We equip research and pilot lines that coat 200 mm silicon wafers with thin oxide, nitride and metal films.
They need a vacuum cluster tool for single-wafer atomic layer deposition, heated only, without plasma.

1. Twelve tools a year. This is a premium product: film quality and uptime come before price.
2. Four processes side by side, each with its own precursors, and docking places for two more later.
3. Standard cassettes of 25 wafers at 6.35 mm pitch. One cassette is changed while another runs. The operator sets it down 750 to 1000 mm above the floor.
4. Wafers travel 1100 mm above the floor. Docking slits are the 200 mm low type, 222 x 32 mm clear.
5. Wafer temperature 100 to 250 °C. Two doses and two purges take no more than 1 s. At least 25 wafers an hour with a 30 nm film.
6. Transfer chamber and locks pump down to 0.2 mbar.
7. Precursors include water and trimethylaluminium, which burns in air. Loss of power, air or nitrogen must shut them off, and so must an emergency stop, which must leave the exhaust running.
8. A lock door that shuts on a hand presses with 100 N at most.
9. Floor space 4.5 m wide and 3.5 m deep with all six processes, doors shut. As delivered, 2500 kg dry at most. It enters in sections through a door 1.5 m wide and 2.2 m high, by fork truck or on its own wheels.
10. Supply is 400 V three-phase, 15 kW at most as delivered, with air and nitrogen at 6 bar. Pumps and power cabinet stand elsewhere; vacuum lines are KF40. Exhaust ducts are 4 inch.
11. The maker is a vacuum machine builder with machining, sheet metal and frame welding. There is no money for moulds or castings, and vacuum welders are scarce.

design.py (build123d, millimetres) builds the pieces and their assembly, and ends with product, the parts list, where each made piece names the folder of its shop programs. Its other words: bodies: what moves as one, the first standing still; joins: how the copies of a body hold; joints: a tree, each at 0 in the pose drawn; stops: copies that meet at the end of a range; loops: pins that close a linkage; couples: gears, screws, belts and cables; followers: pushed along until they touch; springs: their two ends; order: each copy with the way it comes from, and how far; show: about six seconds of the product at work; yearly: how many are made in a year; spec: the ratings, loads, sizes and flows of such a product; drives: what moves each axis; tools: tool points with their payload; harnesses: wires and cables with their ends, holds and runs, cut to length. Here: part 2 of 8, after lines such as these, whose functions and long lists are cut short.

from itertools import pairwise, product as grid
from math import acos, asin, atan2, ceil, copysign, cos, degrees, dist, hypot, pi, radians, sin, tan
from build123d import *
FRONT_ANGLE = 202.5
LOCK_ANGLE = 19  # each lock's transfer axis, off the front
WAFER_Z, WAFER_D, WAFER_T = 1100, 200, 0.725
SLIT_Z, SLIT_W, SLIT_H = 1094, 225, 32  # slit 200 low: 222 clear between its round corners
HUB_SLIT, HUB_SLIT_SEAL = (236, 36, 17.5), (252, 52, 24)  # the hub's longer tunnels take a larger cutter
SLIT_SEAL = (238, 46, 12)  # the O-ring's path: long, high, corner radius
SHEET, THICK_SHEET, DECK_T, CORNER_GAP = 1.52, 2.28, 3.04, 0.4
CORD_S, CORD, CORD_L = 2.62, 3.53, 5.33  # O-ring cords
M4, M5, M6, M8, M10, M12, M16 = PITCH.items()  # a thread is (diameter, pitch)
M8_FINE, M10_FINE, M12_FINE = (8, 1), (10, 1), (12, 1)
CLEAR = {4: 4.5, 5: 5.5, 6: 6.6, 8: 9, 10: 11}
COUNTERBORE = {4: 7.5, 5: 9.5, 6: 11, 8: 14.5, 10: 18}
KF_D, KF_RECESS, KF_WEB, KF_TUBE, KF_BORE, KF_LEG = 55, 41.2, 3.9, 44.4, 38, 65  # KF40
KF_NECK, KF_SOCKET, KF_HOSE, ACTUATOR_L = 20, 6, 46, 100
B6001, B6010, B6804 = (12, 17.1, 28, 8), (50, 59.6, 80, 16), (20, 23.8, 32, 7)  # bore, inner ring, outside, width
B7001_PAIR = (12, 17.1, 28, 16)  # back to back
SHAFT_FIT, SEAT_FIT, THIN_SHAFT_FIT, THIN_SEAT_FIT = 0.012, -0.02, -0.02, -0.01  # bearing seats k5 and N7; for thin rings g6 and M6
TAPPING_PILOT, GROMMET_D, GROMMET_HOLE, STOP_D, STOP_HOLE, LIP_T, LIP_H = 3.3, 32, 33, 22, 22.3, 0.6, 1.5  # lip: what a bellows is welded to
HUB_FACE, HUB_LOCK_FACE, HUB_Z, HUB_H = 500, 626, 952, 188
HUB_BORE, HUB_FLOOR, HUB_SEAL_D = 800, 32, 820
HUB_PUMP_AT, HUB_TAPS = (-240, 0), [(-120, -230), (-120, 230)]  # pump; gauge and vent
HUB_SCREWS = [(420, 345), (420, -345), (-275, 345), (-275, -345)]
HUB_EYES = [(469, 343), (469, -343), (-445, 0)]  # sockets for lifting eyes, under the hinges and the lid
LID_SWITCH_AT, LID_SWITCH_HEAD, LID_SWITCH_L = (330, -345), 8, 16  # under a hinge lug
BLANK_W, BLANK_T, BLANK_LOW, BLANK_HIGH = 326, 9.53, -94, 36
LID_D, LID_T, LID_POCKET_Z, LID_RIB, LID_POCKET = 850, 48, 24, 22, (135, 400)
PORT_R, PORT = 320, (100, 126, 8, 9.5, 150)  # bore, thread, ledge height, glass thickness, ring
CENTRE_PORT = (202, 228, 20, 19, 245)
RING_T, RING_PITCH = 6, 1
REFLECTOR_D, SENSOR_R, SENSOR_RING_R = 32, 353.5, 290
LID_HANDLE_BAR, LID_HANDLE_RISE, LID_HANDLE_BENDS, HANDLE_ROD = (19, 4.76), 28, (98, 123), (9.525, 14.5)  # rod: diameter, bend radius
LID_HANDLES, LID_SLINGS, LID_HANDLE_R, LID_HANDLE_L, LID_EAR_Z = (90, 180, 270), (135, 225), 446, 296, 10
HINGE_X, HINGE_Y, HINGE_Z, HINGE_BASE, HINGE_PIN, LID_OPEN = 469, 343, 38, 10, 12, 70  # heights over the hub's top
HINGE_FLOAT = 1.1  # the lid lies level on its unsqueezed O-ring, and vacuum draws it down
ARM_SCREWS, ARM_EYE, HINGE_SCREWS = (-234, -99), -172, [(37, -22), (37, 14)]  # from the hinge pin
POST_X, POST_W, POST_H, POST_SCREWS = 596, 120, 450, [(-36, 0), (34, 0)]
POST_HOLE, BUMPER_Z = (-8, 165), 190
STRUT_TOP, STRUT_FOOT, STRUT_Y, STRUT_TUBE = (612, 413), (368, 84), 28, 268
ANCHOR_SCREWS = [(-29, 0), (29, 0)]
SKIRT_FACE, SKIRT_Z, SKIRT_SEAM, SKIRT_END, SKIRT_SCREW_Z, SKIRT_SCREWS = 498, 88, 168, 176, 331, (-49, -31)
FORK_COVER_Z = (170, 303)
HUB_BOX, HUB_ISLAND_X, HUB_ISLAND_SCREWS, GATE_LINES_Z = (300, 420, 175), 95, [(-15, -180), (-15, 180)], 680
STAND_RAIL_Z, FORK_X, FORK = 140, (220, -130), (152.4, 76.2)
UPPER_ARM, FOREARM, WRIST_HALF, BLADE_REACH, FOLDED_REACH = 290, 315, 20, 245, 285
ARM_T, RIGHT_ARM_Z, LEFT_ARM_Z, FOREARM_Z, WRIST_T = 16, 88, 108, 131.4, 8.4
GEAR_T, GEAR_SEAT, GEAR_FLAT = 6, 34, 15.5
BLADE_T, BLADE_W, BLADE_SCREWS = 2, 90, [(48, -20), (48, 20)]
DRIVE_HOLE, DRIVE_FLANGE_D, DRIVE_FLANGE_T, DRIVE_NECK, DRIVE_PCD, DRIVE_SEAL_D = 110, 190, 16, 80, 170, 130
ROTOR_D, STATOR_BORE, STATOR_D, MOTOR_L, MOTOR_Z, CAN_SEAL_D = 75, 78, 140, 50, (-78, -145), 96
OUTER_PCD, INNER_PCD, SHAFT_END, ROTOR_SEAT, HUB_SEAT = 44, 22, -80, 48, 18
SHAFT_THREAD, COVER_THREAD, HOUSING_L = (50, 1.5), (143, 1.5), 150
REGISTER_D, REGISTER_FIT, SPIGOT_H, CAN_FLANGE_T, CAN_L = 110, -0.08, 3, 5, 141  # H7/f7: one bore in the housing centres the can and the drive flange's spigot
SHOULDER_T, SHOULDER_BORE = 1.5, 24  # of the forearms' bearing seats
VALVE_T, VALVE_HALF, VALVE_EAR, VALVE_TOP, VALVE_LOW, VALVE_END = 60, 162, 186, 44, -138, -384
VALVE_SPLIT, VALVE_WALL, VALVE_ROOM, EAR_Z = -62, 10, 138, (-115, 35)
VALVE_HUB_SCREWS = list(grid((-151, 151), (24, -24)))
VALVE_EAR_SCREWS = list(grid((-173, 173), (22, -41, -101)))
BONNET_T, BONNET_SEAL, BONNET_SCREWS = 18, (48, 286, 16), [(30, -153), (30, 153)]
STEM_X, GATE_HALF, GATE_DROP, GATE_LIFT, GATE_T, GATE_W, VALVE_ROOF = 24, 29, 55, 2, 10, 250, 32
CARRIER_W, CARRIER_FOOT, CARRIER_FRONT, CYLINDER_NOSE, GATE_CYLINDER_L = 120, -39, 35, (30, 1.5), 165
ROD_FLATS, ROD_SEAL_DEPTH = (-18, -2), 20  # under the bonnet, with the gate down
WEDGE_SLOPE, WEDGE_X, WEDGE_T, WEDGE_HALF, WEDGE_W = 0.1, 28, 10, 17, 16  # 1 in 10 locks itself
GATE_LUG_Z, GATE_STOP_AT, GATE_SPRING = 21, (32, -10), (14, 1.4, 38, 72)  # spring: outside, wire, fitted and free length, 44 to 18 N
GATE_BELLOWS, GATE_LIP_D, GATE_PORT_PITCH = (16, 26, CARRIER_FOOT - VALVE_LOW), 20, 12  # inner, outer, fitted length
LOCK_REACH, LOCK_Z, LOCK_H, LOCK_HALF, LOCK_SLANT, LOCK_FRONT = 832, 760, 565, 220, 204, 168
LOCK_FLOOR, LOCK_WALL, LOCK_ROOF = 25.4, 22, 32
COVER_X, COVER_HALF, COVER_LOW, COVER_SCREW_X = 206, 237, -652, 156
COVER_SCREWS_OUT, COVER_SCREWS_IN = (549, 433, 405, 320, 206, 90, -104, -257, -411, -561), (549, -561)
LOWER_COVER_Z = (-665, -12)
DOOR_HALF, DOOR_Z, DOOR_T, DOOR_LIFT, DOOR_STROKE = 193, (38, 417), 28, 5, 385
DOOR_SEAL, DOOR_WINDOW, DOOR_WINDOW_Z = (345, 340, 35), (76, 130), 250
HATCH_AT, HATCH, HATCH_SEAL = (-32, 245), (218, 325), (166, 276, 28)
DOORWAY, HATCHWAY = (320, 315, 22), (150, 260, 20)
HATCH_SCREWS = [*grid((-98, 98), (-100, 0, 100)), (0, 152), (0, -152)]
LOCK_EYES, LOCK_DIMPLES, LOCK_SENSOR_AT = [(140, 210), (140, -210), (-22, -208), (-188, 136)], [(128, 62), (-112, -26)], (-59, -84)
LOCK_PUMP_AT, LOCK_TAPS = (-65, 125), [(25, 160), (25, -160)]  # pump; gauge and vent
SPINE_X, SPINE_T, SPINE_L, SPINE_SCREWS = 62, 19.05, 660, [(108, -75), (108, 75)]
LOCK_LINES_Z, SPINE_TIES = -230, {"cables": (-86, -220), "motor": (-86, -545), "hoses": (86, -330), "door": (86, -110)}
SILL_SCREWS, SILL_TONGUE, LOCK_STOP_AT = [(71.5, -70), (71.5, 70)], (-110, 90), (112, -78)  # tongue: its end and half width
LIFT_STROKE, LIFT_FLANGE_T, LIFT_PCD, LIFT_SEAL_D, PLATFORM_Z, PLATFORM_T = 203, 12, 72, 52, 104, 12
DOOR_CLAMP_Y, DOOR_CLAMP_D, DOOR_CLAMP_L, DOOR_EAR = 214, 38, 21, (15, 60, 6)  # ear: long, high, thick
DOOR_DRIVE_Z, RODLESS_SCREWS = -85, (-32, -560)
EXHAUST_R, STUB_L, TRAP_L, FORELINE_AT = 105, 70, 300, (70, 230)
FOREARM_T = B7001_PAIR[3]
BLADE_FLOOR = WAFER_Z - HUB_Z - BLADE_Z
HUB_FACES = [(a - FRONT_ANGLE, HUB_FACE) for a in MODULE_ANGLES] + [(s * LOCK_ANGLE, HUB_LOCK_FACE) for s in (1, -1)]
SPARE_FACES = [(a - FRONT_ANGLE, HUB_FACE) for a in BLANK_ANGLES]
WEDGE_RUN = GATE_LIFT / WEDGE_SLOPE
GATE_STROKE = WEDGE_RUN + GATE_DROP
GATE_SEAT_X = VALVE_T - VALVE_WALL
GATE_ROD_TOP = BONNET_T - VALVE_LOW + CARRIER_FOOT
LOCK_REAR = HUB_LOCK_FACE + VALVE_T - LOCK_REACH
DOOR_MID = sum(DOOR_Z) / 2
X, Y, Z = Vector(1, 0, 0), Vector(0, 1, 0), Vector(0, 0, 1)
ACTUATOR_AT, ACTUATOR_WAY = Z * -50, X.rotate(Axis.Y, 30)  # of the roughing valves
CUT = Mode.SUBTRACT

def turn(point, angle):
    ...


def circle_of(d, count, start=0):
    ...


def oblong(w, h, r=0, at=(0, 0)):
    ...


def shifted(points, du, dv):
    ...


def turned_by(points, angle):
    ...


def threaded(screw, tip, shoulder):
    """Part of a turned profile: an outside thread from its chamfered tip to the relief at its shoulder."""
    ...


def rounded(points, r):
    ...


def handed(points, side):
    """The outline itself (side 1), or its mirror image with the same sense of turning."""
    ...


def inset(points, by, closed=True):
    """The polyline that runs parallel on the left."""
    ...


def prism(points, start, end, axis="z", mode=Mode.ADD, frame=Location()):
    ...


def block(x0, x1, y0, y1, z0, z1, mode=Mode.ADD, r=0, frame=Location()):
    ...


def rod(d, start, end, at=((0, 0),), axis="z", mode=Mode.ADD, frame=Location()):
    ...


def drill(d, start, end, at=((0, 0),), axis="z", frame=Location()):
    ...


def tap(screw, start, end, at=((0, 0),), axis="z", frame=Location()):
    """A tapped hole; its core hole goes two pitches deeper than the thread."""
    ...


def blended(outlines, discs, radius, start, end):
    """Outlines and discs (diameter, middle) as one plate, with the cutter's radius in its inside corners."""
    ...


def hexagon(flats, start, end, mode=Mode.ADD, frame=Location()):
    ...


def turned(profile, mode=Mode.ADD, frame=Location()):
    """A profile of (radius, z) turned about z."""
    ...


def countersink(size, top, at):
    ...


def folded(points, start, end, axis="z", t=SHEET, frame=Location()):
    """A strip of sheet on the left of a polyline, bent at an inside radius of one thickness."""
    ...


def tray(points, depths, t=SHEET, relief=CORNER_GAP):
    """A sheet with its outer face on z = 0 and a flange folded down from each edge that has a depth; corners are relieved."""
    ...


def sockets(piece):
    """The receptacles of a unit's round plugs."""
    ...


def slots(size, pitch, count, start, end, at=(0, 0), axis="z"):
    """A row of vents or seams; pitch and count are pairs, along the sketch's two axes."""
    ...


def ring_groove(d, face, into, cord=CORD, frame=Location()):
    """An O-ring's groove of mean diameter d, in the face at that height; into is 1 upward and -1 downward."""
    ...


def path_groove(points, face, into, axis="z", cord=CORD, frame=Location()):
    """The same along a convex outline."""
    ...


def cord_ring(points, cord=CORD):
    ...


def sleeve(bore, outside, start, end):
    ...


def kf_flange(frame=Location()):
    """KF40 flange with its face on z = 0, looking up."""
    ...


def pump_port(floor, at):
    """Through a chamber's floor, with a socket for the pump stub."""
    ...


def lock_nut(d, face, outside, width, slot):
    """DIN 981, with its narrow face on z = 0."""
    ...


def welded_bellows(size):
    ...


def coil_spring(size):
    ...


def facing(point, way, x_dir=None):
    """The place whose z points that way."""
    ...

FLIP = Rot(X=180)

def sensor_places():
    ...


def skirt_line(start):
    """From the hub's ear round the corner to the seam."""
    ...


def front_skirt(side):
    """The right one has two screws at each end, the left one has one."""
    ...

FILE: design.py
def make_hub_skirt_left():
    with BuildPart() as part:
        front_skirt(-1)
    return part.part


def make_hub_skirt_side():
    with BuildPart() as part:
        folded([turn((SKIRT_FACE, SKIRT_SEAM + 0.5), 67.5), (0, SKIRT_FACE / cos(pi / 8)), turn((SKIRT_FACE, SKIRT_END), 112.5)], 0, HUB_Z - 1 - SKIRT_Z)
        drill(CLEAR[5], 490, 500, [(y, SKIRT_SCREW_Z - SKIRT_Z) for y in SKIRT_SCREWS], "x", Rot(Z=112.5))
    return part.part


def make_fork_cover():
    with BuildPart() as part:
        high, screws = FORK_COVER_Z[1] - FORK_COVER_Z[0], SKIRT_SCREW_Z - FORK_COVER_Z[0]
        folded(inset(skirt_line(422), -SHEET, closed=False), 0, high)
        block(SKIRT_FACE, SKIRT_FACE + SHEET, -60, -20, high, screws + 12, frame=Rot(Z=67.5))
        drill(CLEAR[5], 490, 502, [(y, screws) for y in SKIRT_SCREWS], "x", Rot(Z=67.5))
    return part.part


# ======== Hub chamber and lid ========
def slit(start, end, z, frame=Location()):
    prism(oblong(SLIT_W, SLIT_H, 8, (0, z)), start, end, "x", CUT, frame)


def hub_plan():
    corner = HUB_FACE / cos(pi / 8)
    ear_y, slant = corner * sin(pi / 4), radians(LOCK_ANGLE)
    ear_x = (HUB_LOCK_FACE - ear_y * sin(slant)) / cos(slant)
    _, first, *between, last = circle_of(2 * corner, 8)
    return [(ear_x, -ear_y), (HUB_LOCK_FACE / cos(slant), 0), (ear_x, ear_y), (*first, 16), *between, (*last, 16)]


def make_hub_chamber():
    with BuildPart() as part:
        prism(hub_plan(), 0, HUB_H)
        drill(HUB_BORE, HUB_FLOOR, HUB_H)
        ring_groove(HUB_SEAL_D, HUB_H, -1, CORD_L)
        for angle, face in HUB_FACES + SPARE_FACES:
            prism(oblong(*HUB_SLIT, (0, SLIT_Z - HUB_Z)), 350, face, "x", CUT, Rot(Z=angle))
            tap(M6, face, face - 15, shifted(VALVE_HUB_SCREWS, 0, SLIT_Z - HUB_Z), "x", Rot(Z=angle))
        drill(DRIVE_HOLE, 0, HUB_FLOOR)
        ring_groove(DRIVE_SEAL_D, 0, 1)
        tap(M8, 0, 18, circle_of(DRIVE_PCD, 4, 45 - FRONT_ANGLE))
        tap(M12, 0, HUB_FLOOR, HUB_TAPS + sensor_places())
        pump_port(HUB_FLOOR, HUB_PUMP_AT)
        tap(M10, 0, 22, HUB_SCREWS)
        drill(CLEAR[10], 0, HUB_H, shifted(POST_SCREWS, POST_X, 0))
        drill(COUNTERBORE[10], 0, HUB_H - 80, shifted(POST_SCREWS, POST_X, 0))
        tap(M8, HUB_H, HUB_H - 18, [p for s in (1, -1) for p in shifted(HINGE_SCREWS, HINGE_X, s * HINGE_Y)])
        tap(M12, HUB_H, HUB_H - 24, HUB_EYES)
        drill(28, HUB_H - LID_SWITCH_HEAD - 1, HUB_H, [LID_SWITCH_AT])
        tap(M12, HUB_H, HUB_H - 48, [LID_SWITCH_AT])
        drill(COUNTERBORE[10], 0, HUB_H - 48, [LID_SWITCH_AT])
    return part.part


def make_face_blank():
    with BuildPart() as part:
        block(-BLANK_W / 2, BLANK_W / 2, BLANK_LOW, BLANK_HIGH, 0, BLANK_T, r=12)
        path_groove(oblong(*HUB_SLIT_SEAL), 0, 1)
        drill(CLEAR[6], 0, BLANK_T, VALVE_HUB_SCREWS)
        countersink(6, BLANK_T, VALVE_HUB_SCREWS)
    return part.part


def make_slit_o_ring():
    with BuildPart() as part:
        cord_ring(oblong(*SLIT_SEAL))
    return part.part


def make_face_o_ring():
    with BuildPart() as part:
        cord_ring(oblong(*HUB_SLIT_SEAL))
    return part.part


def make_hub_lid_o_ring():
    with BuildPart() as part:
        Torus(HUB_SEAL_D / 2, CORD_L / 2)
    return part.part


def windows():
    """(sizes, place, the height of the face that it is sunk in)"""
    return [(CENTRE_PORT, (0, 0), LID_T)] + [(PORT, turn((PORT_R, 0), a), LID_POCKET_Z) for a, _ in HUB_FACES + SPARE_FACES]


def window_seat(port, at, top):
    bore, thread, ledge, glass, _ = port
    drill(bore, 0, top, [at])
    drill(thread - RING_PITCH, ledge, top, [at])
    drill(thread, ledge + glass - 2, top, [at])
    ring_groove(bore + 12, ledge, -1, frame=Pos(*at))


def window_ring(port, top):
    """Screws down onto the glass, whose top lies on z = 0."""
    bore, thread, ledge, glass, outside = port
    neck = top - ledge - glass
    turned([(bore / 2, 0, -0.5), *threaded((thread, RING_PITCH), 0, neck), (outside / 2, neck), (outside / 2, neck + RING_T, -1), (bore / 2, neck + RING_T, -1)])
    drill(3, neck + 2, neck + RING_T, circle_of((bore + outside) / 2, 2))  # for a pin spanner


def make_hub_lid():
    with BuildPart() as part:
        disc, hinge_lugs = [(LID_D, (0, 0))], [oblong(246, 70, 10, (273, side * 345)) for side in (1, -1)]
        handle_ears = [turned_by(oblong(112, 336, 14, (LID_HANDLE_R - 40, 0)), angle) for angle in LID_HANDLES]
        sling_lugs = [turned_by(oblong(78, 52, 8, (439, 0)), angle) for angle in LID_SLINGS]
        blended(hinge_lugs, disc, 10, 0, LID_EAR_Z)
        blended(hinge_lugs + handle_ears + sling_lugs, disc, 10, LID_EAR_Z, LID_T)
        drill(14, 0, LID_T, [turn((452, 0), angle) for angle in LID_SLINGS])
        with BuildSketch(Plane.XY.offset(LID_POCKET_Z)) as pockets:
            Circle(LID_POCKET[1])
            Circle(LID_POCKET[0], mode=CUT)
            for angle in range(0, 180, 45):
                Rectangle(LID_D, LID_RIB, rotation=angle, mode=CUT)
            fillet(pockets.vertices(), 13)
        extrude(pockets.sketch, LID_T, mode=CUT)
        for port, at, top in windows():
            window_seat(port, at, top)
        feet = [turn((LID_HANDLE_R, s * LID_HANDLE_L / 2), a) for a in LID_HANDLES for s in (1, -1)]
        tap(M6, LID_T, LID_T - 14, feet)
        tap(M8, LID_T, LID_T - 16, [(HINGE_X + x, s * HINGE_Y) for x in ARM_SCREWS for s in (1, -1)] + shifted(ANCHOR_SCREWS, STRUT_FOOT[0], 0))
    return part.part


def make_port_ring():
    with BuildPart() as part:
        window_ring(PORT, LID_POCKET_Z)
    return part.part


def make_centre_ring():
    with BuildPart() as part:
        window_ring(CENTRE_PORT, LID_T)
    return part.part


def make_port_glass():
    with BuildPart() as part:
        rod(PORT[1] - 2, 0, PORT[3])
    return part.part


def make_centre_glass():
    with BuildPart() as part:
        rod(CENTRE_PORT[1] - 2, 0, CENTRE_PORT[3])
    return part.part


def make_port_o_ring():
    with BuildPart() as part:
        Torus(PORT[0] / 2 + 6, CORD / 2)
    return part.part


def make_centre_o_ring():
    with BuildPart() as part:
        Torus(CENTRE_PORT[0] / 2 + 6, CORD / 2)
    return part.part


def make_wafer_sensor():
    """Looks up through a chamber's floor, past the wafer's way, at its reflector."""
    with BuildPart() as part:
        rod(M12[0], 0, 12)
        hexagon(19, -20, 0)
        rod(18, -48, -20)
    return part.part


def make_lid_interlock():
    """Sunk in the chamber's top, where it sees the shut lid."""
    with BuildPart() as part:
        hexagon(17, 0, LID_SWITCH_HEAD)
        rod(M12[0], -LID_SWITCH_L, 0)
    return part.part


def make_port_reflector():
    with BuildPart() as part:
        rod(REFLECTOR_D, 0, 13)
    return part.part


def make_lid_handle():
    with BuildPart() as part:
        (wide, t), (grip, foot) = LID_HANDLE_BAR, LID_HANDLE_BENDS
        half = [(grip, LID_HANDLE_RISE), (foot, 0), (LID_HANDLE_L / 2 + 14, 0)]
        folded([(-y, z) for y, z in half[::-1]] + half, -wide / 2, wide / 2, "x", t)
        drill(CLEAR[6], 0, t, circle_of(LID_HANDLE_L, 2, 90))
    return part.part


def make_hinge_arm():
    """About its pin. The heel lands on the block when the lid is open; the eye takes a sling's shackle."""
    with BuildPart() as part:
        under, drop = LID_T - HINGE_Z, HINGE_Z - HINGE_BASE
        heel = [turn((drop, v), LID_OPEN - 90) for v in (0, 12)]
        eye = [(26, 12, 8), (14, 30, 12), (-14, 30, 12), (-26, 12, 8)]
        prism([(-254, under), (-68, under, 10), (-38, -20, 10), (12, -20, 8), *heel, (20, under + 12, 10), *shifted(eye, ARM_EYE, under), (-254, under + 12, 4)], -18.4, 18.4, "y")
        with BuildSketch(Plane.XZ):
            with Locations((0, -HINGE_FLOAT / 2)):
                SlotCenterToCenter(HINGE_FLOAT, HINGE_PIN + 0.05, rotation=90)
        extrude(amount=19, both=True, mode=CUT)
        drill(11, -19, 19, [(ARM_EYE, under + 16)], "y")
        drill(CLEAR[8], 0, 30, [(x, 0) for x in ARM_SCREWS])
    return part.part


def make_hinge_block():
    with BuildPart() as part:
        block(-21, 48, -37, 37, 0, HINGE_BASE)
        prism([(-21, 0), (21, 0), (21, HINGE_Z + 24, 12), (-21, HINGE_Z + 24, 12)], -37, 37, "y")
        block(-22, 22, -18.5, 18.5, HINGE_BASE, 70, CUT)
        drill(HINGE_PIN - 0.03, -37, 37, [(0, HINGE_Z)], "y")
        drill(CLEAR[8], 0, HINGE_BASE, HINGE_SCREWS)
    return part.part


def make_hinge_pin():
    with BuildPart() as part:
        turned([(0, 0), (4.8, 0), (6, 1.2), (6, 68.8), (4.8, 70), (0, 70)])
    return part.part


def make_lid_post():
    with BuildPart() as part:
        half, pin = POST_W / 2, [(STRUT_TOP[0] - POST_X, STRUT_TOP[1])]
        prism([(-half, 0), (half, 0), (half, POST_H, 14), (-12, POST_H, 26), (-half, 215, 100)], -12.7, 12.7, "y")
        rod(44, 0, STRUT_Y - 4, pin, "y")
        tap(M8, STRUT_Y - 4, STRUT_Y - 18, pin, "y")
        tap(M10, 0, 24, POST_SCREWS)
        tap(M10, -half, 20 - half, [(0, BUMPER_Z)], "x")
        drill(CLEAR[6], -13, 13, [POST_HOLE], "y")
    return part.part


def make_lid_bumper():
    with BuildPart() as part:
        rod(M10[0], -16, 36)
        hexagon(17, 0, 8)
        turned([(0, 36), (10, 36), (10, 50, 4), (0, 50)])
    return part.part


def make_strut_anchor():
    with BuildPart() as part:
        pin = STRUT_FOOT[1] - LID_T
        half = [(39, 0), (39, 12), (16, 12, 6), (16, pin + 16, 15)]
        prism(half + [(-x, *rest) for x, *rest in half[::-1]], -11, STRUT_Y - 4, "y")
        tap(M8, STRUT_Y - 4, STRUT_Y - 18, [(0, pin)], "y")
        drill(CLEAR[8], 0, 12, ANCHOR_SCREWS)
    return part.part


def make_pivot_screw():
    with BuildPart() as part:
        turned([(0, -16), *threaded(M8, -16, -8), (5.99, -8, -0.3), (5.99, 0), (8, 0), (8, 2.5, -0.5), (0, 2.5)])
        block(-8, 8, -1.3, 1.3, 1, 2.5, CUT)
    return part.part


def make_gas_spring_tube():
    """From its eye along x."""
    with BuildPart() as part:
        rod(24, -3.9, 3.9)
        rod(7.6, 8, 26, axis="x")
        rod(28, 26, STRUT_TUBE, axis="x")
        drill(10.1, 36, STRUT_TUBE, axis="x")
        drill(12.1, -4, 4)
    return part.part


def make_gas_spring_rod():
    with BuildPart() as part:
        rod(24, -3.9, 3.9)
        rod(7.6, -24, -8, axis="x")
        rod(10, -250, -24, axis="x")
        drill(12.1, -4, 4)
    return part.part


# ======== Robot ========
def make_drive_flange():
    """Its spigot centres the motor housing, and with it can and stators, on the bearings."""
    with BuildPart() as part:
        low, seat, neck = -DRIVE_FLANGE_T, (B6010[2] + SEAT_FIT) / 2, DRIVE_HOLE / 2 - 0.05
        spigot = (REGISTER_D + REGISTER_FIT) / 2
        turned([(seat, low - SPIGOT_H, -1), (spigot, low - SPIGOT_H, -0.3), (spigot, low),
                (DRIVE_FLANGE_D / 2, low, -0.5), (DRIVE_FLANGE_D / 2, 0, -0.5), (neck, 0), (neck, DRIVE_NECK, -2), (seat, DRIVE_NECK, -1),
                (seat, DRIVE_NECK - B6010[3]), (37, DRIVE_NECK - B6010[3]), (37, low + B6010[3]), (seat, low + B6010[3])])
        ring_groove(CAN_SEAL_D, low - SPIGOT_H, 1)
        drill(CLEAR[8], low, 0, circle_of(DRIVE_PCD, 4, 45))
    return part.part


def make_drive_o_ring():
    with BuildPart() as part:
        Torus(DRIVE_SEAL_D / 2, CORD / 2)
    return part.part


def make_can_o_ring():
    with BuildPart() as part:
        Torus(CAN_SEAL_D / 2, CORD / 2)
    return part.part


def make_vacuum_can():
    """The thin wall between the stators in air and the rotors in vacuum."""
    with BuildPart() as part:
        inside, outside, rim = ROTOR_D / 2 + 0.5, STATOR_BORE / 2 - 0.2, (REGISTER_D + REGISTER_FIT) / 2
        turned([(inside, 0, -1), (rim, 0, -0.5), (rim, -CAN_FLANGE_T, -0.5), (outside, -CAN_FLANGE_T), (outside, -CAN_L, -1), (0, -CAN_L), (0, 4 - CAN_L), (inside, 4 - CAN_L)])
    return part.part


def make_motor_housing():
    with BuildPart() as part:
        seat, low, (d, pitch) = MOTOR_Z[0] + MOTOR_L + DRIVE_FLANGE_T, -HOUSING_L, COVER_THREAD
        turned([(REGISTER_D / 2, 0, -0.5), (DRIVE_FLANGE_D / 2, 0, -0.5), (DRIVE_FLANGE_D / 2, -10, -0.5), (76, -10), (76, low, -0.5), (STATOR_D / 2, low), (STATOR_D / 2, seat),
                (41, seat), (41, -SPIGOT_H - CAN_FLANGE_T), (REGISTER_D / 2, -SPIGOT_H - CAN_FLANGE_T)])
        drill(d, low, low + 10)
        drill(d - pitch, low, low + 15)
        drill(CLEAR[8], -10, 0, circle_of(DRIVE_PCD, 4, 45))
        drill(16, 60, 80, [(0, -70.5)], "x")  # the leads of both stators leave between them
    return part.part


def make_motor_cover():
    """Its rim bears on the lower stator."""
    with BuildPart() as part:
        top, rim = MOTOR_Z[1] + DRIVE_FLANGE_T + HOUSING_L, STATOR_D / 2 - 0.5
        turned([(0, 0), (COVER_THREAD[0] / 2, 0, -1), (COVER_THREAD[0] / 2, 7.5, -1), (rim, 7.5), (rim, top, -0.5), (rim - 5, top), (rim - 5, 5), (0, 5)])
        drill(6, 0, 5, circle_of(100, 6))  # vents, which also take a pin spanner
    return part.part


def make_torque_motor_stator():
    with BuildPart() as part:
        sleeve(STATOR_BORE, STATOR_D - 0.06, 0, MOTOR_L)
    return part.part


def make_torque_motor_rotor():
    with BuildPart() as part:
        sleeve(ROTOR_SEAT + 0.06, ROTOR_D, 0, MOTOR_L)
    return part.part


def make_outer_shaft():
    with BuildPart() as part:
        seat, wide, journal, shoulder = (B6804[2] + THIN_SEAT_FIT) / 2, B6804[3], (B6010[0] + SHAFT_FIT) / 2, MOTOR_Z[0] + MOTOR_L
        turned([(seat, SHAFT_END, -0.5), (ROTOR_SEAT / 2, SHAFT_END, -1), (ROTOR_SEAT / 2, shoulder), *threaded(SHAFT_THREAD, shoulder, 0.5 - DRIVE_FLANGE_T),
                (journal, 0.5 - DRIVE_FLANGE_T), (journal, DRIVE_NECK), (29, DRIVE_NECK), (29, RIGHT_ARM_Z, -0.5), (seat, RIGHT_ARM_Z, -0.5),
                (seat, RIGHT_ARM_Z - wide), (14.5, RIGHT_ARM_Z - wide), (14.5, SHAFT_END + wide), (seat, SHAFT_END + wide)])
        tap(M4, RIGHT_ARM_Z, RIGHT_ARM_Z - 7.5, circle_of(OUTER_PCD, 3, 60))
    return part.part


def make_shaft_nut():
    with BuildPart() as part:
        lock_nut(SHAFT_THREAD[0], 59, 70, 11, 6)
    return part.part


def make_inner_shaft():
    with BuildPart() as part:
        journal, seat = (B6804[0] + THIN_SHAFT_FIT) / 2, HUB_SEAT / 2 + 0.01
        turned([(0, MOTOR_Z[1]), (seat, MOTOR_Z[1], -1), (seat, SHAFT_END + 1), (journal, SHAFT_END + 1, -0.5), (journal, RIGHT_ARM_Z), (11.7, RIGHT_ARM_Z),
                (11.7, RIGHT_ARM_Z + 2), (15.5, RIGHT_ARM_Z + 2), (15.5, LEFT_ARM_Z, -0.5), (0, LEFT_ARM_Z)])
        tap(M4, LEFT_ARM_Z, LEFT_ARM_Z - 10, circle_of(INNER_PCD, 3, 60))
    return part.part


def make_rotor_hub():
    with BuildPart() as part:
        top = SHAFT_END - MOTOR_Z[1]
        turned([(HUB_SEAT / 2, 0, -0.5), (ROTOR_SEAT / 2, 0, -1), (ROTOR_SEAT / 2, MOTOR_L), (26, MOTOR_L), (26, MOTOR_L + 4, -0.5), (11.7, MOTOR_L + 4), (11.7, top),
                (HUB_SEAT / 2, top, -0.5)])
    return part.part


def bearing_ring(size, outer):
    bore, parting, outside, width = size
    sleeve(*((parting + 0.1, outside) if outer else (bore, parting)), 0, width)


def make_bearing_6010_inner():
    with BuildPart() as part:
        bearing_ring(B6010, False)
    return part.part


def make_bearing_6010_outer():
    with BuildPart() as part:
        bearing_ring(B6010, True)
    return part.part


def make_bearing_6804_inner():
    with BuildPart() as part:
        bearing_ring(B6804, False)
    return part.part


def make_bearing_6804_outer():
    with BuildPart() as part:
        bearing_ring(B6804, True)
    return part.part


def make_bearing_6001_inner():
    with BuildPart() as part:
        bearing_ring(B6001, False)
    return part.part


def make_bearing_6001_outer():
    with BuildPart() as part:
        bearing_ring(B6001, True)
    return part.part


def make_arm_bearing_inner():
    with BuildPart() as part:
        bearing_ring(B7001_PAIR, False)
    return part.part


def make_arm_bearing_outer():
    with BuildPart() as part:
        bearing_ring(B7001_PAIR, True)
    return part.part


def make_arm_pivot():
    """Its shank is shorter than the bearing pair, so that its head clamps the inner rings and sets their preload."""
    with BuildPart() as part:
        shank, tip = 0.5 - FOREARM_T, -FOREARM_T - 8
        turned([(0, tip), *threaded(M8, tip, shank), (5.99, shank, -0.3), (5.99, 0), (8, 0), (8, 2.5, -0.5), (0, 2.5)])
        block(-8, 8, -1.3, 1.3, 1, 2.5, CUT)
    return part.part


def upper_arm(z, pcd):
    top, elbow = FOREARM_Z - z, [(UPPER_ARM, 0)]
    blended([[(0, -28), (UPPER_ARM + 17, -17, 14), (UPPER_ARM + 17, 17, 14), (0, 28)]], [(72, (0, 0))], 20, 0, ARM_T)
    rod(28, ARM_T, top - 1, elbow)
    rod(16, ARM_T, top, elbow)
    tap(M8, top, top - 14, elbow)
    drill(M8[0] - M8[1], 0, top, elbow)  # drilled through, so that no air is trapped
    drill(CLEAR[4], 0, ARM_T, circle_of(pcd, 3, 60))
    drill(COUNTERBORE[4], 10, ARM_T, circle_of(pcd, 3, 60))


def make_upper_arm_left():
    with BuildPart() as part:
        upper_arm(LEFT_ARM_Z, INNER_PCD)
    return part.part


def make_upper_arm_right():
    with BuildPart() as part:
        upper_arm(RIGHT_ARM_Z, OUTER_PCD)
        drill(33, 0, ARM_T)
    return part.part


def gear_seat(d, mode, low=0):
    """Round, with a flat that times the gear."""
    with BuildSketch(Plane.XY.offset(low)) as sketch:
        Circle(d / 2)
        with Locations((GEAR_FLAT + d - GEAR_SEAT / 2, 0)):
            Rectangle(d, d, mode=CUT)
        fillet(sketch.vertices().group_by(Axis.X)[-1], 1)
    extrude(sketch.sketch, GEAR_T - low, dir=Z, mode=mode)


def make_forearm():
    """From the wrist along -x; the gear sits on a spigot under its end. Shoulders set the blade's height: one lies on the elbow's bearing, the other carries the wrist's."""
    with BuildPart() as part:
        eye = 2 * WRIST_HALF - 3
        blended([oblong(FOREARM, 20, at=(-FOREARM / 2, 0))], [(eye, (0, 0)), (eye, (-FOREARM, 0))], 10, 0, FOREARM_T)
        block(-32, 32, -32, 32, 0, GEAR_T, CUT)
        gear_seat(GEAR_SEAT - 0.04, Mode.ADD, -SHOULDER_T)
        rod(eye, FOREARM_T, FOREARM_T + SHOULDER_T, [(-FOREARM, 0)])
        drill(B7001_PAIR[2] + SEAT_FIT, 0, FOREARM_T, [(0, 0), (-FOREARM, 0)])
        drill(SHOULDER_BORE, -SHOULDER_T, FOREARM_T + SHOULDER_T, [(0, 0), (-FOREARM, 0)])
    return part.part


def make_wrist_gear():
    """Module 1. Its teeth stand a quarter pitch off the flat, so that it meshes with its like."""
    with BuildPart() as part:
        teeth = 2 * WRIST_HALF
        base, root, tip = WRIST_HALF * cos(radians(20)), WRIST_HALF - 1.25, WRIST_HALF + 1

        def half_tooth(r):
            pressure = acos(min(base / r, 1))
            return degrees((pi / 2 - 0.02) / teeth + tan(radians(20)) - radians(20) - tan(pressure) + pressure)

        rod(2 * root, 0, GEAR_T)
        with BuildSketch() as gear:
            for k in range(-11, 11):
                middle = (k + 0.25) * 360 / teeth
                flanks = [[turn((r, 0), middle + s * half_tooth(r)) for r in (root - 0.1, WRIST_HALF, tip)] for s in (-1, 1)]
                with BuildLine():
                    ThreePointArc(*flanks[0])
                    Line(flanks[0][2], flanks[1][2])
                    ThreePointArc(*flanks[1][::-1])
                    Line(flanks[1][0], flanks[0][0])
                make_face()
        extrude(gear.sketch, GEAR_T, dir=Z)
        gear_seat(GEAR_SEAT, CUT)
    return part.part


def make_wrist_plate():
    with BuildPart() as part:
        pivots = [(0, -WRIST_HALF), (0, WRIST_HALF)]
        block(-16, 64, -38, 38, 1, WRIST_T, r=10)
        rod(16, 0, 1, pivots)
        tap(M8, 0, WRIST_T, pivots)
        tap(M4, 0, WRIST_T, BLADE_SCREWS)
    return part.part


def make_blade():
    """About the wafer's centre, with a wafer pocket 200."""
    with BuildPart() as part:
        half = [(104, 22, 4), (104, BLADE_W / 2, 6), (-135, BLADE_W / 2, 30), (-175, 32, 30), (32 - BLADE_REACH, 32, 4)]
        prism([(40, 22, 20), *half, *handed(half, -1), (40, -22, 20)], 0, BLADE_T)
        drill(WAFER_D + 1, BLADE_FLOOR, BLADE_T)
        drill(25, 0, BLADE_T)
        drill(CLEAR[4], 0, BLADE_T, shifted(BLADE_SCREWS, -BLADE_REACH, 0))
    return part.part


def make_wafer():
    with BuildPart() as part:
        rod(WAFER_D, 0, WAFER_T)
        prism(shifted([(-1, 0), (1, -2), (1, 2)], WAFER_D / 2, 0), 0, WAFER_T, mode=CUT)
    return part.part


def make_hub_controller():
    with BuildPart() as part:
        prism(oblong(*HUB_BOX[:2], 4), 0, HUB_BOX[2])
        block(-195, 195, -40, 40, 0, 3)
        for side in (1, -1):
            slots((8, 110), (20, 0), (12, 1), side * HUB_BOX[1] / 2, side * (HUB_BOX[1] / 2 - 3), (0, HUB_BOX[2] / 2), "y")  # vents
        drill(CLEAR[5], 0, 3, [(x - sum(FORK_X) / 2, 0) for x in FORK_X])
        drill(M5[0], HUB_BOX[2] - 8, HUB_BOX[2], shifted(HUB_ISLAND_SCREWS, HUB_ISLAND_X, 0))
        sockets("Hub controller")
    return part.part


def make_hub_valve_island():
    with BuildPart() as part:
        block(-40, 40, -170, 170, 0, 60, r=3)
        block(-40, 10, -190, 190, 0, 3)
        drill(CLEAR[5], 0, 3, HUB_ISLAND_SCREWS)
        slots((1, 50), (16, 0), (21, 1), 38, 40, (0, 35), "x")  # between its stations
        sockets("Hub valve island")
    return part.part


# ======== Slot valve ========
def valve_shell(low, high, ears):
    """A length of the slot valve's housing, with the ears by which it is bolted to its lock or reactor."""
    block(0, VALVE_T, -VALVE_HALF, VALVE_HALF, low, high)
    prism([(-VALVE_EAR, VALVE_SPLIT), (VALVE_EAR, VALVE_SPLIT), (VALVE_EAR, ears, 6), (-VALVE_EAR, ears, 6)], VALVE_T - VALVE_WALL, VALVE_T, "x")
    block(VALVE_WALL, VALVE_T - VALVE_WALL, -VALVE_ROOM, VALVE_ROOM, VALVE_LOW, VALVE_ROOF, CUT, r=12.7)
    drill(CLEAR[8], 0, VALVE_T, VALVE_EAR_SCREWS, "x")


def make_slot_valve_body():
    with BuildPart() as part:
        valve_shell(VALVE_SPLIT, VALVE_TOP, EAR_Z[1])
        slit(0, VALVE_T, 0)
        path_groove(oblong(*HUB_SLIT_SEAL), 0, 1, "x")
        path_groove(oblong(*SLIT_SEAL), VALVE_T, -1, "x")
        drill(CLEAR[6], 0, VALVE_T, VALVE_HUB_SCREWS, "x")
        drill(COUNTERBORE[6], 33, VALVE_T, VALVE_HUB_SCREWS, "x")
        tap(M6, VALVE_SPLIT, VALVE_SPLIT + 17, BONNET_SCREWS)
    return part.part


def make_slot_valve_bonnet():
    """The well into which the gate drops."""
    with BuildPart() as part:
        low = VALVE_LOW - BONNET_T
        valve_shell(low, VALVE_SPLIT, EAR_Z[0])
        path_groove(oblong(*BONNET_SEAL, (VALVE_T / 2, 0)), VALVE_SPLIT, -1, cord=CORD_S)
        drill(GATE_BELLOWS[0], low, VALVE_LOW, [(STEM_X, 0)])
        drill(GATE_LIP_D, low, VALVE_LOW - LIP_T, [(STEM_X, 0)])
        tap(CYLINDER_NOSE, low, low + 11.5, [(STEM_X, 0)])
        drill(CLEAR[6], low, VALVE_SPLIT, BONNET_SCREWS)
    return part.part


def make_bonnet_o_ring():
    with BuildPart() as part:
        cord_ring(oblong(*BONNET_SEAL), CORD_S)
    return part.part


def make_slot_valve_cover():
    """Hangs by two tabs under the bonnet's screws."""
    with BuildPart() as part:
        low, out = VALVE_END - VALVE_LOW + BONNET_T, VALVE_HALF + 3
        folded([(1, -out), (VALVE_T - 3, -out), (VALVE_T - 3, out), (1, out)], low, -6)
        folded([(out, -8), (out, 0), (out - 24, 0)], 6, VALVE_T - 9, "x")
        folded([(24 - out, 0), (-out, 0), (-out, -8)], 6, VALVE_T - 9, "x")
        drill(CLEAR[6], -SHEET, 0, BONNET_SCREWS)
        prism(oblong(14, 140, 3, (40, -84)), -out - 1, out + 1, "y", CUT)  # sight slots
    return part.part


def make_gate_cylinder_case():
    with BuildPart() as part:
        rod(46, -GATE_CYLINDER_L, 0)
        rod(CYLINDER_NOSE[0], 0, 9)
        drill(14.1, 10 - GATE_CYLINDER_L, 9)
        drill(16, -ROD_SEAL_DEPTH, 9)  # the rod's flats stop short of its seal
        drill(5, -GATE_CYLINDER_L, 8 - GATE_CYLINDER_L, circle_of(GATE_PORT_PITCH, 2, 90))  # air: open, shut
    return part.part


def make_gate_cylinder_rod():
    """It turns freely in its case. Drawn right out, it is screwed into the lowered carrier by its flats, which then stand free under the bonnet;
    the case goes into the bonnet afterwards."""
    with BuildPart() as part:
        rod(14, GATE_STROKE + 10 - GATE_CYLINDER_L, GATE_ROD_TOP)
        rod(M10_FINE[0], GATE_ROD_TOP, GATE_ROD_TOP + 8)
        for side in (1, -1):  # spanner flats
            block(side * 6, side * 8, -7, 7, *(GATE_STROKE + z for z in ROD_FLATS), CUT)
    return part.part


def make_gate_bellows():
    with BuildPart() as part:
        welded_bellows(GATE_BELLOWS)
    return part.part


def wedge(thick, low, high, r=0):
    """A band in (x, z) that leans away from the seat as it rises."""
    return [(WEDGE_X + side * thick / 2 - WEDGE_SLOPE * z, z, r) for side, z in ((-1, low), (1, low), (1, high), (-1, high))]


def wedge_slot():
    """Open below, and 4 longer than the wedge needs, for wear."""
    return wedge(WEDGE_T + 0.1, -GATE_HALF - 2, WEDGE_HALF + 4, 0.5)


def carrier_lead_in():
    return [(VALVE_WALL - 1, GATE_HALF - 10, 0.2), (VALVE_WALL + 1.4, GATE_HALF + 2, 0.2), (VALVE_WALL - 3, GATE_HALF + 2, 0.2), (VALVE_WALL - 3, GATE_HALF - 10, 0.2)]

def make_gate_carrier():
    """Its back bears on the hub-side wall while the wedges at its ends press the gate onto the opposite one."""
    with BuildPart() as part:
        half, (y, z) = CARRIER_W / 2, GATE_STOP_AT
        prism(oblong(CARRIER_W, 2 * GATE_HALF), VALVE_WALL + 0.1, CARRIER_FRONT, "x")
        prism(wedge(WEDGE_T, -WEDGE_HALF, WEDGE_HALF, 2), -half - WEDGE_W, half + WEDGE_W, "y")
        prism(carrier_lead_in(), -half, half, "y", CUT)
        rod(GATE_BELLOWS[1] + 0.5, CARRIER_FOOT, -GATE_HALF, [(STEM_X, 0)])
        prism(oblong(40, 40, 8, (0, GATE_LUG_Z + 16)), 0, VALVE_T, "x", CUT)  # for the gate's lug
        drill(GATE_SPRING[0] + 3, GATE_LUG_Z - GATE_SPRING[2], GATE_HALF, [(STEM_X, 0)])
        prism(oblong(16, WEDGE_RUN + 12.5, 5, (y, z + WEDGE_RUN / 2 - 2)), 0, VALVE_T, "x", CUT)  # for the head of the gate's stop screw
        tap(M10_FINE, CARRIER_FOOT, CARRIER_FOOT + 9.6, [(STEM_X, 0)])
    return part.part


def make_gate_spring():
    with BuildPart() as part:
        coil_spring(GATE_SPRING)
    return part.part


def make_gate():
    """Its ears slide down over the carrier's wedges. The spring bears under its lug, which meets the valve's roof in front of the slit."""
    with BuildPart() as part:
        back, ear = GATE_SEAT_X - GATE_T, CARRIER_W / 2 + 0.2
        prism(oblong(GATE_W, 2 * GATE_HALF, 10), back, GATE_SEAT_X - 0.1, "x")
        for side in (1, -1):
            block(STEM_X - 8, back, side * ear, side * (ear + WEDGE_W), -GATE_HALF, GATE_HALF)
        prism(wedge_slot(), -GATE_W / 2, GATE_W / 2, "y", CUT)
        block(STEM_X - 8, back, -10, 10, GATE_LUG_Z, VALVE_ROOF)
        path_groove(oblong(*SLIT_SEAL), GATE_SEAT_X, -1, "x")
        tap(M5, back, back + 6.5, [GATE_STOP_AT], "x")
    return part.part


# ======== KF40 vacuum line ========
def make_pump_stub():
    with BuildPart() as part:
        kf_flange()
        sleeve(KF_BORE, KF_TUBE, -STUB_L - KF_SOCKET, -KF_NECK)
    return part.part


def make_centring_ring():
    with BuildPart() as part:
        sleeve(38.5, 41, -2, KF_WEB + 2)
        sleeve(40, 52, 0, KF_WEB)
    return part.part


def make_flange_clamp():
    """A V-band of spring steel, drawn tight by one screw."""
    with BuildPart() as part:
        inner, outer, t, slope = 23.7, 28.5, 0.7, tan(radians(15))
        wide, narrow = (KF_WEB / 2 + 3 + (KF_D / 2 - r) * slope for r in (inner, outer))
        half = [(outer, narrow), (inner, wide), (inner, wide + t), (outer + t, narrow + t - t * slope)]
        turned(half + handed(half, -1))
        block(0, 40, -3, 3, -9, 9, CUT)
        for side in (1, -1):
            block(outer, 39, side * 3, side * (3 + t), -4.5, 4.5)
        rod(M4[0], -8, 3 + t, [(34, 0)], "y")
        rod(7, 3 + t, 6.5, [(34, 0)], "y")
    return part.part


def make_vacuum_gauge():
    with BuildPart() as part:
        rod(12, 0, 12)
        hexagon(19, -12, 0)
        rod(44, -100, -12)
        drill(4, -20, 12)
        sockets("Vacuum gauge")
    return part.part


def make_vent_valve():
    with BuildPart() as part:
        rod(12, 0, 12)
        block(-14, 14, -14, 14, -30, 0, r=3)
        rod(32, -75, -30)
        drill(4, -17, 12)
        drill(4, 0, 14, [(0, -14)], "x")
        sockets("Vent valve")
    return part.part


def make_roughing_valve():
    """In line: its inlet looks up from z = 0, its outlet down. The actuator stands out at a slant."""
    with BuildPart() as part:
        rod(KF_TUBE, KF_NECK - 2 * KF_LEG, -KF_NECK)
        rod(58, 25 - 2 * KF_LEG, -25)
        rod(48, 0, ACTUATOR_L, frame=facing(ACTUATOR_AT, ACTUATOR_WAY))
        drill(KF_BORE, -2 * KF_LEG, 0)
        kf_flange()
        kf_flange(Pos(0, 0, -2 * KF_LEG) * FLIP)
        rod(KF_RECESS, 2 - 2 * KF_LEG, 3 - 2 * KF_LEG)  # a screen keeps chips of wafer out of the pump
        drill(9, -2 * KF_LEG, 0, circle_of(26, 8))
    return part.part


# ======== Load locks; side 1 is the right one ========
def lock_plan(side, grow=0, rear=LOCK_REAR, front=LOCK_FRONT):
    """The chamber's outline from its outer front corner, round the hub's end, to its inner front corner."""
    half, slant, a = LOCK_HALF + grow, LOCK_SLANT + grow, radians(LOCK_ANGLE)
    return handed([(front, half), ((half * cos(a) - slant) / sin(a), half), turn((rear, slant), LOCK_ANGLE),
                   ((rear + half * sin(a)) / cos(a), -half), (front, -half)], side)


def lock_room(side):
    return rounded(inset(lock_plan(side), LOCK_WALL), 40)


def lock_floor_screws(side):
    return inset(lock_plan(side), 10)


def lock_floor_seal(side):
    return rounded(inset(lock_plan(side), LOCK_WALL - 4.5), 44.5)


def hatch_place(side):
    return Rot(Z=side * LOCK_ANGLE) * facing((HATCH_AT[0], side * LOCK_SLANT, HATCH_AT[1]), Y * side, X * -side)


def cover_screws(side):
    """(the side that the head looks to, height)"""
    return [(side, z) for z in COVER_SCREWS_OUT] + [(-side, z) for z in COVER_SCREWS_IN]


def lock_chamber(side):
    axis, flange = Rot(Z=side * LOCK_ANGLE), COVER_HALF - SHEET
    prism(lock_plan(side), LOCK_FLOOR, LOCK_H)
    block(LOCK_FRONT - 28, LOCK_FRONT, -flange, flange, LOCK_FLOOR, LOCK_H)
    prism(lock_room(side), LOCK_FLOOR, LOCK_H - LOCK_ROOF, mode=CUT)
    prism(oblong(*DOORWAY, (0, DOOR_MID)), 100, LOCK_FRONT, "x", CUT)
    slit(LOCK_REAR, LOCK_REAR + 40, SLIT_Z - LOCK_Z, axis)
    tap(M8, LOCK_REAR, LOCK_REAR + 13, shifted(VALVE_EAR_SCREWS, 0, SLIT_Z - LOCK_Z), "x", axis)
    prism(oblong(*HATCHWAY), -40, 0, mode=CUT, frame=hatch_place(side))
    tap(M5, 0, -11, HATCH_SCREWS, frame=hatch_place(side))
    tap(M12, LOCK_FRONT, LOCK_FRONT - 15, [(s * DOOR_CLAMP_Y, DOOR_MID) for s in (1, -1)], "x")
    tap(M6, LOCK_FLOOR, LOCK_FLOOR + 15, lock_floor_screws(side))
    for s, z in cover_screws(side):
        if z > 0:
            tap(M5, s * flange, s * (flange - 10), [(COVER_SCREW_X, z)], "y")
    tap(M8, LOCK_H, LOCK_H - 16, handed(LOCK_EYES, side))
    drill(50, LOCK_H - 14, LOCK_H, handed(LOCK_DIMPLES, side))
    drill(6, LOCK_H - 8, LOCK_H, [(106, side * -120)])
    block(-44, 44, -38, 38, LOCK_H - 24, LOCK_H, CUT, 7, Pos(LOCK_SENSOR_AT[0], side * LOCK_SENSOR_AT[1]) * axis)
    tap(M12_FINE, LOCK_H, LOCK_H - LOCK_ROOF, handed([LOCK_SENSOR_AT], side))


def make_lock_chamber_right():
    with BuildPart() as part:
        lock_chamber(1)
    return part.part


def make_lock_chamber_left():
    with BuildPart() as part:
        lock_chamber(-1)
    return part.part


def lock_floor(side):
    prism(lock_plan(side), 0, LOCK_FLOOR)
    path_groove(lock_floor_seal(side), LOCK_FLOOR, -1)
    drill(CLEAR[6], 0, LOCK_FLOOR, lock_floor_screws(side))
    drill(COUNTERBORE[6], 0, 7, lock_floor_screws(side))
    drill(KF_BORE, 0, LOCK_FLOOR)
    pump_port(LOCK_FLOOR, *handed([LOCK_PUMP_AT], side))
    tap(M5, 0, 12, circle_of(LIFT_PCD, 3, 60))
    tap(M8, 0, 14, SPINE_SCREWS)
    ports = LOCK_TAPS + handed([LOCK_SENSOR_AT], side)
    tap(M12, 0, 14, ports)
    drill(6, 0, LOCK_FLOOR, ports)


def make_lock_floor_right():
    with BuildPart() as part:
        lock_floor(1)
    return part.part


def make_lock_floor_left():
    with BuildPart() as part:
        lock_floor(-1)
    return part.part


def make_lock_floor_o_ring():
    with BuildPart() as part:
        cord_ring(lock_floor_seal(1))
    return part.part


def make_lock_hatch():
    with BuildPart() as part:
        prism(oblong(*HATCH, 16), 0, BLANK_T)
        path_groove(oblong(*HATCH_SEAL), 0, 1)
        drill(CLEAR[5], 0, BLANK_T, HATCH_SCREWS)
        drill(COUNTERBORE[5], 4, BLANK_T, HATCH_SCREWS)
    return part.part


def make_hatch_o_ring():
    with BuildPart() as part:
        cord_ring(oblong(*HATCH_SEAL))
    return part.part


def make_eye_bolt():
    with BuildPart() as part:
        rod(8, -13, 0)
        turned([(0, 0), (10, 0), (10, 4), (5, 14), (0, 14)])
        with Locations(Pos(0, 0, 26) * Rot(X=90)):
            Torus(14, 3.5)
    return part.part


def make_lock_reflector():
    with BuildPart() as part:
        block(-24, 24, -13, 13, 0, 16, r=2)
        rod(12, -8, 0)
    return part.part


def lock_front_cover(side):
    """Its face is z = 0, with x across the lock and y up."""
    tray([(-COVER_HALF, COVER_LOW), (COVER_HALF, COVER_LOW), (COVER_HALF, LOCK_H), (-COVER_HALF, LOCK_H)], (20, 58, COVER_X - LOCK_FRONT - 1, 58))
    block(-DOOR_HALF - 3, DOOR_HALF + 3, DOOR_Z[0] - 3, DOOR_Z[1] + 3, -SHEET, 0, CUT, r=24)
    for s, z in cover_screws(side):
        drill(CLEAR[5], s * 230, s * 240, [(z, COVER_SCREW_X - COVER_X)], "x")
    drill(12, -240, 240, [(4, -25), (-431, -25)], "x")  # to the door's speed throttles


def make_lock_front_right():
    with BuildPart() as part:
        lock_front_cover(1)
    return part.part


def make_lock_front_left():
    with BuildPart() as part:
        lock_front_cover(-1)
    return part.part


def lock_lower_cover(side):
    folded(lock_plan(side, COVER_HALF - SHEET - LOCK_HALF, LOCK_REAR + 1, LOCK_FRONT - 3), *LOWER_COVER_Z, t=THICK_SHEET)
    for s, z in cover_screws(side):
        if z < 0:
            drill(5, s * 230, s * 240, [(COVER_SCREW_X, z)], "y")
    block(126, LOCK_FRONT, -240, 240, -45, 0, CUT)
    drill(80, LOCK_REAR - 10, LOCK_REAR + 10, [(0, LOCK_LINES_Z)], "x", Rot(Z=side * LOCK_ANGLE))  # for cables and hoses
    if side < 0:
        drill(STOP_HOLE, -230, -240, [LOCK_STOP_AT], "y")  # for the operator's stop button


def make_lock_skirt_right():
    with BuildPart() as part:
        lock_lower_cover(1)
    return part.part


def make_lock_skirt_left():
    with BuildPart() as part:
        lock_lower_cover(-1)
    return part.part


def make_lock_door():
    """Its seal face is z = 0, with y up; the tail reaches down to the drive."""
    with BuildPart() as part:
        leaf = oblong(2 * DOOR_HALF, DOOR_Z[1] - DOOR_Z[0], 22, (0, DOOR_MID))
        prism(leaf, 0.1, 12)
        blended([leaf, oblong(100, 200, 10, (0, DOOR_DRIVE_Z + 70))], [], 10, 12, DOOR_T)
        blended([leaf, oblong(2 * (DOOR_HALF + DOOR_EAR[0]), DOOR_EAR[1], 4, (0, DOOR_MID))], [], 10, DOOR_T - DOOR_EAR[2], DOOR_T)  # ears for the clamps
        path_groove(oblong(*DOOR_SEAL, (0, DOOR_MID)), 0, 1, cord=CORD_L)
        prism(oblong(300, 295, 25, (0, DOOR_MID)), 0, 10, mode=CUT)
        prism(oblong(*DOOR_WINDOW, 10, (0, DOOR_WINDOW_Z)), DOOR_T - 8, DOOR_T, mode=CUT)
        prism(oblong(DOOR_WINDOW[0] - 14, DOOR_WINDOW[1] - 14, 7, (0, DOOR_WINDOW_Z)), 0, DOOR_T, mode=CUT)
        screws = [(0, DOOR_DRIVE_Z + y) for y in (-18, 18)]
        drill(CLEAR[6], 0, DOOR_T, screws)
        drill(COUNTERBORE[6], DOOR_T - 9, DOOR_T, screws)
    return part.part


def make_door_o_ring():
    with BuildPart() as part:
        cord_ring(oblong(*DOOR_SEAL), CORD_L)
    return part.part


def make_door_glass():
    with BuildPart() as part:
        prism(oblong(DOOR_WINDOW[0] - 0.4, DOOR_WINDOW[1] - 0.4, 10), 0, 8)
    return part.part


def make_door_cylinder_case():
    with BuildPart() as part:
        block(0, 40, -22, 22, -568, -24)
        block(30, 40, -8, 8, DOOR_DRIVE_Z - DOOR_STROKE - 42, DOOR_DRIVE_Z + 42, CUT)
        block(12, 30, -13, 13, DOOR_DRIVE_Z - DOOR_STROKE - 42, DOOR_DRIVE_Z + 42, CUT)
        drill(CLEAR[6], 0, 40, [(0, z) for z in RODLESS_SCREWS], "x")
        drill(COUNTERBORE[6], 18, 40, [(0, z) for z in RODLESS_SCREWS], "x")
    return part.part


def make_door_cylinder_slide():
    with BuildPart() as part:
        half = [(52, 42), (40.1, 42), (40.1, 7.9), (29.9, 7.9), (29.9, 12.9), (12.1, 12.9)]
        prism(half + handed(half, -1), -42, 42)
        drill(6, 40, 52, [(-33, 0), (33, 0)], "x")
    return part.part


def make_door_shifter_case():
    with BuildPart() as part:
        block(-42, 42, -30, 30, 0, 35, r=4)
        drill(12.1, 3, 35, [(-14, 0), (14, 0)])
        drill(CLEAR[6], 0, 35, [(-33, 0), (33, 0)])
    return part.part


def make_door_shifter_plate():
    with BuildPart() as part:
        block(-24, 24, -28, 28, -10, 0, r=3)
        rod(12, -42, -10, [(-14, 0), (14, 0)])
        drill(6, -10, 0, [(0, -18), (0, 18)])
    return part.part


def make_door_clamp_case():
    with BuildPart() as part:
        rod(DOOR_CLAMP_D, 0, DOOR_CLAMP_L - 5)
        hexagon(32, DOOR_CLAMP_L - 5, DOOR_CLAMP_L)
        rod(M12[0], -12, 0)
        drill(10.1, 3, DOOR_CLAMP_L)
    return part.part


def make_door_clamp_rod():
    """Its round head draws the door's ear toward the chamber."""
    with BuildPart() as part:
        turned([(0, 3), (5, 3), (5, DOOR_T), (17, DOOR_T, -1), (17, DOOR_T + 3), (0, DOOR_T + 3)])
    return part.part
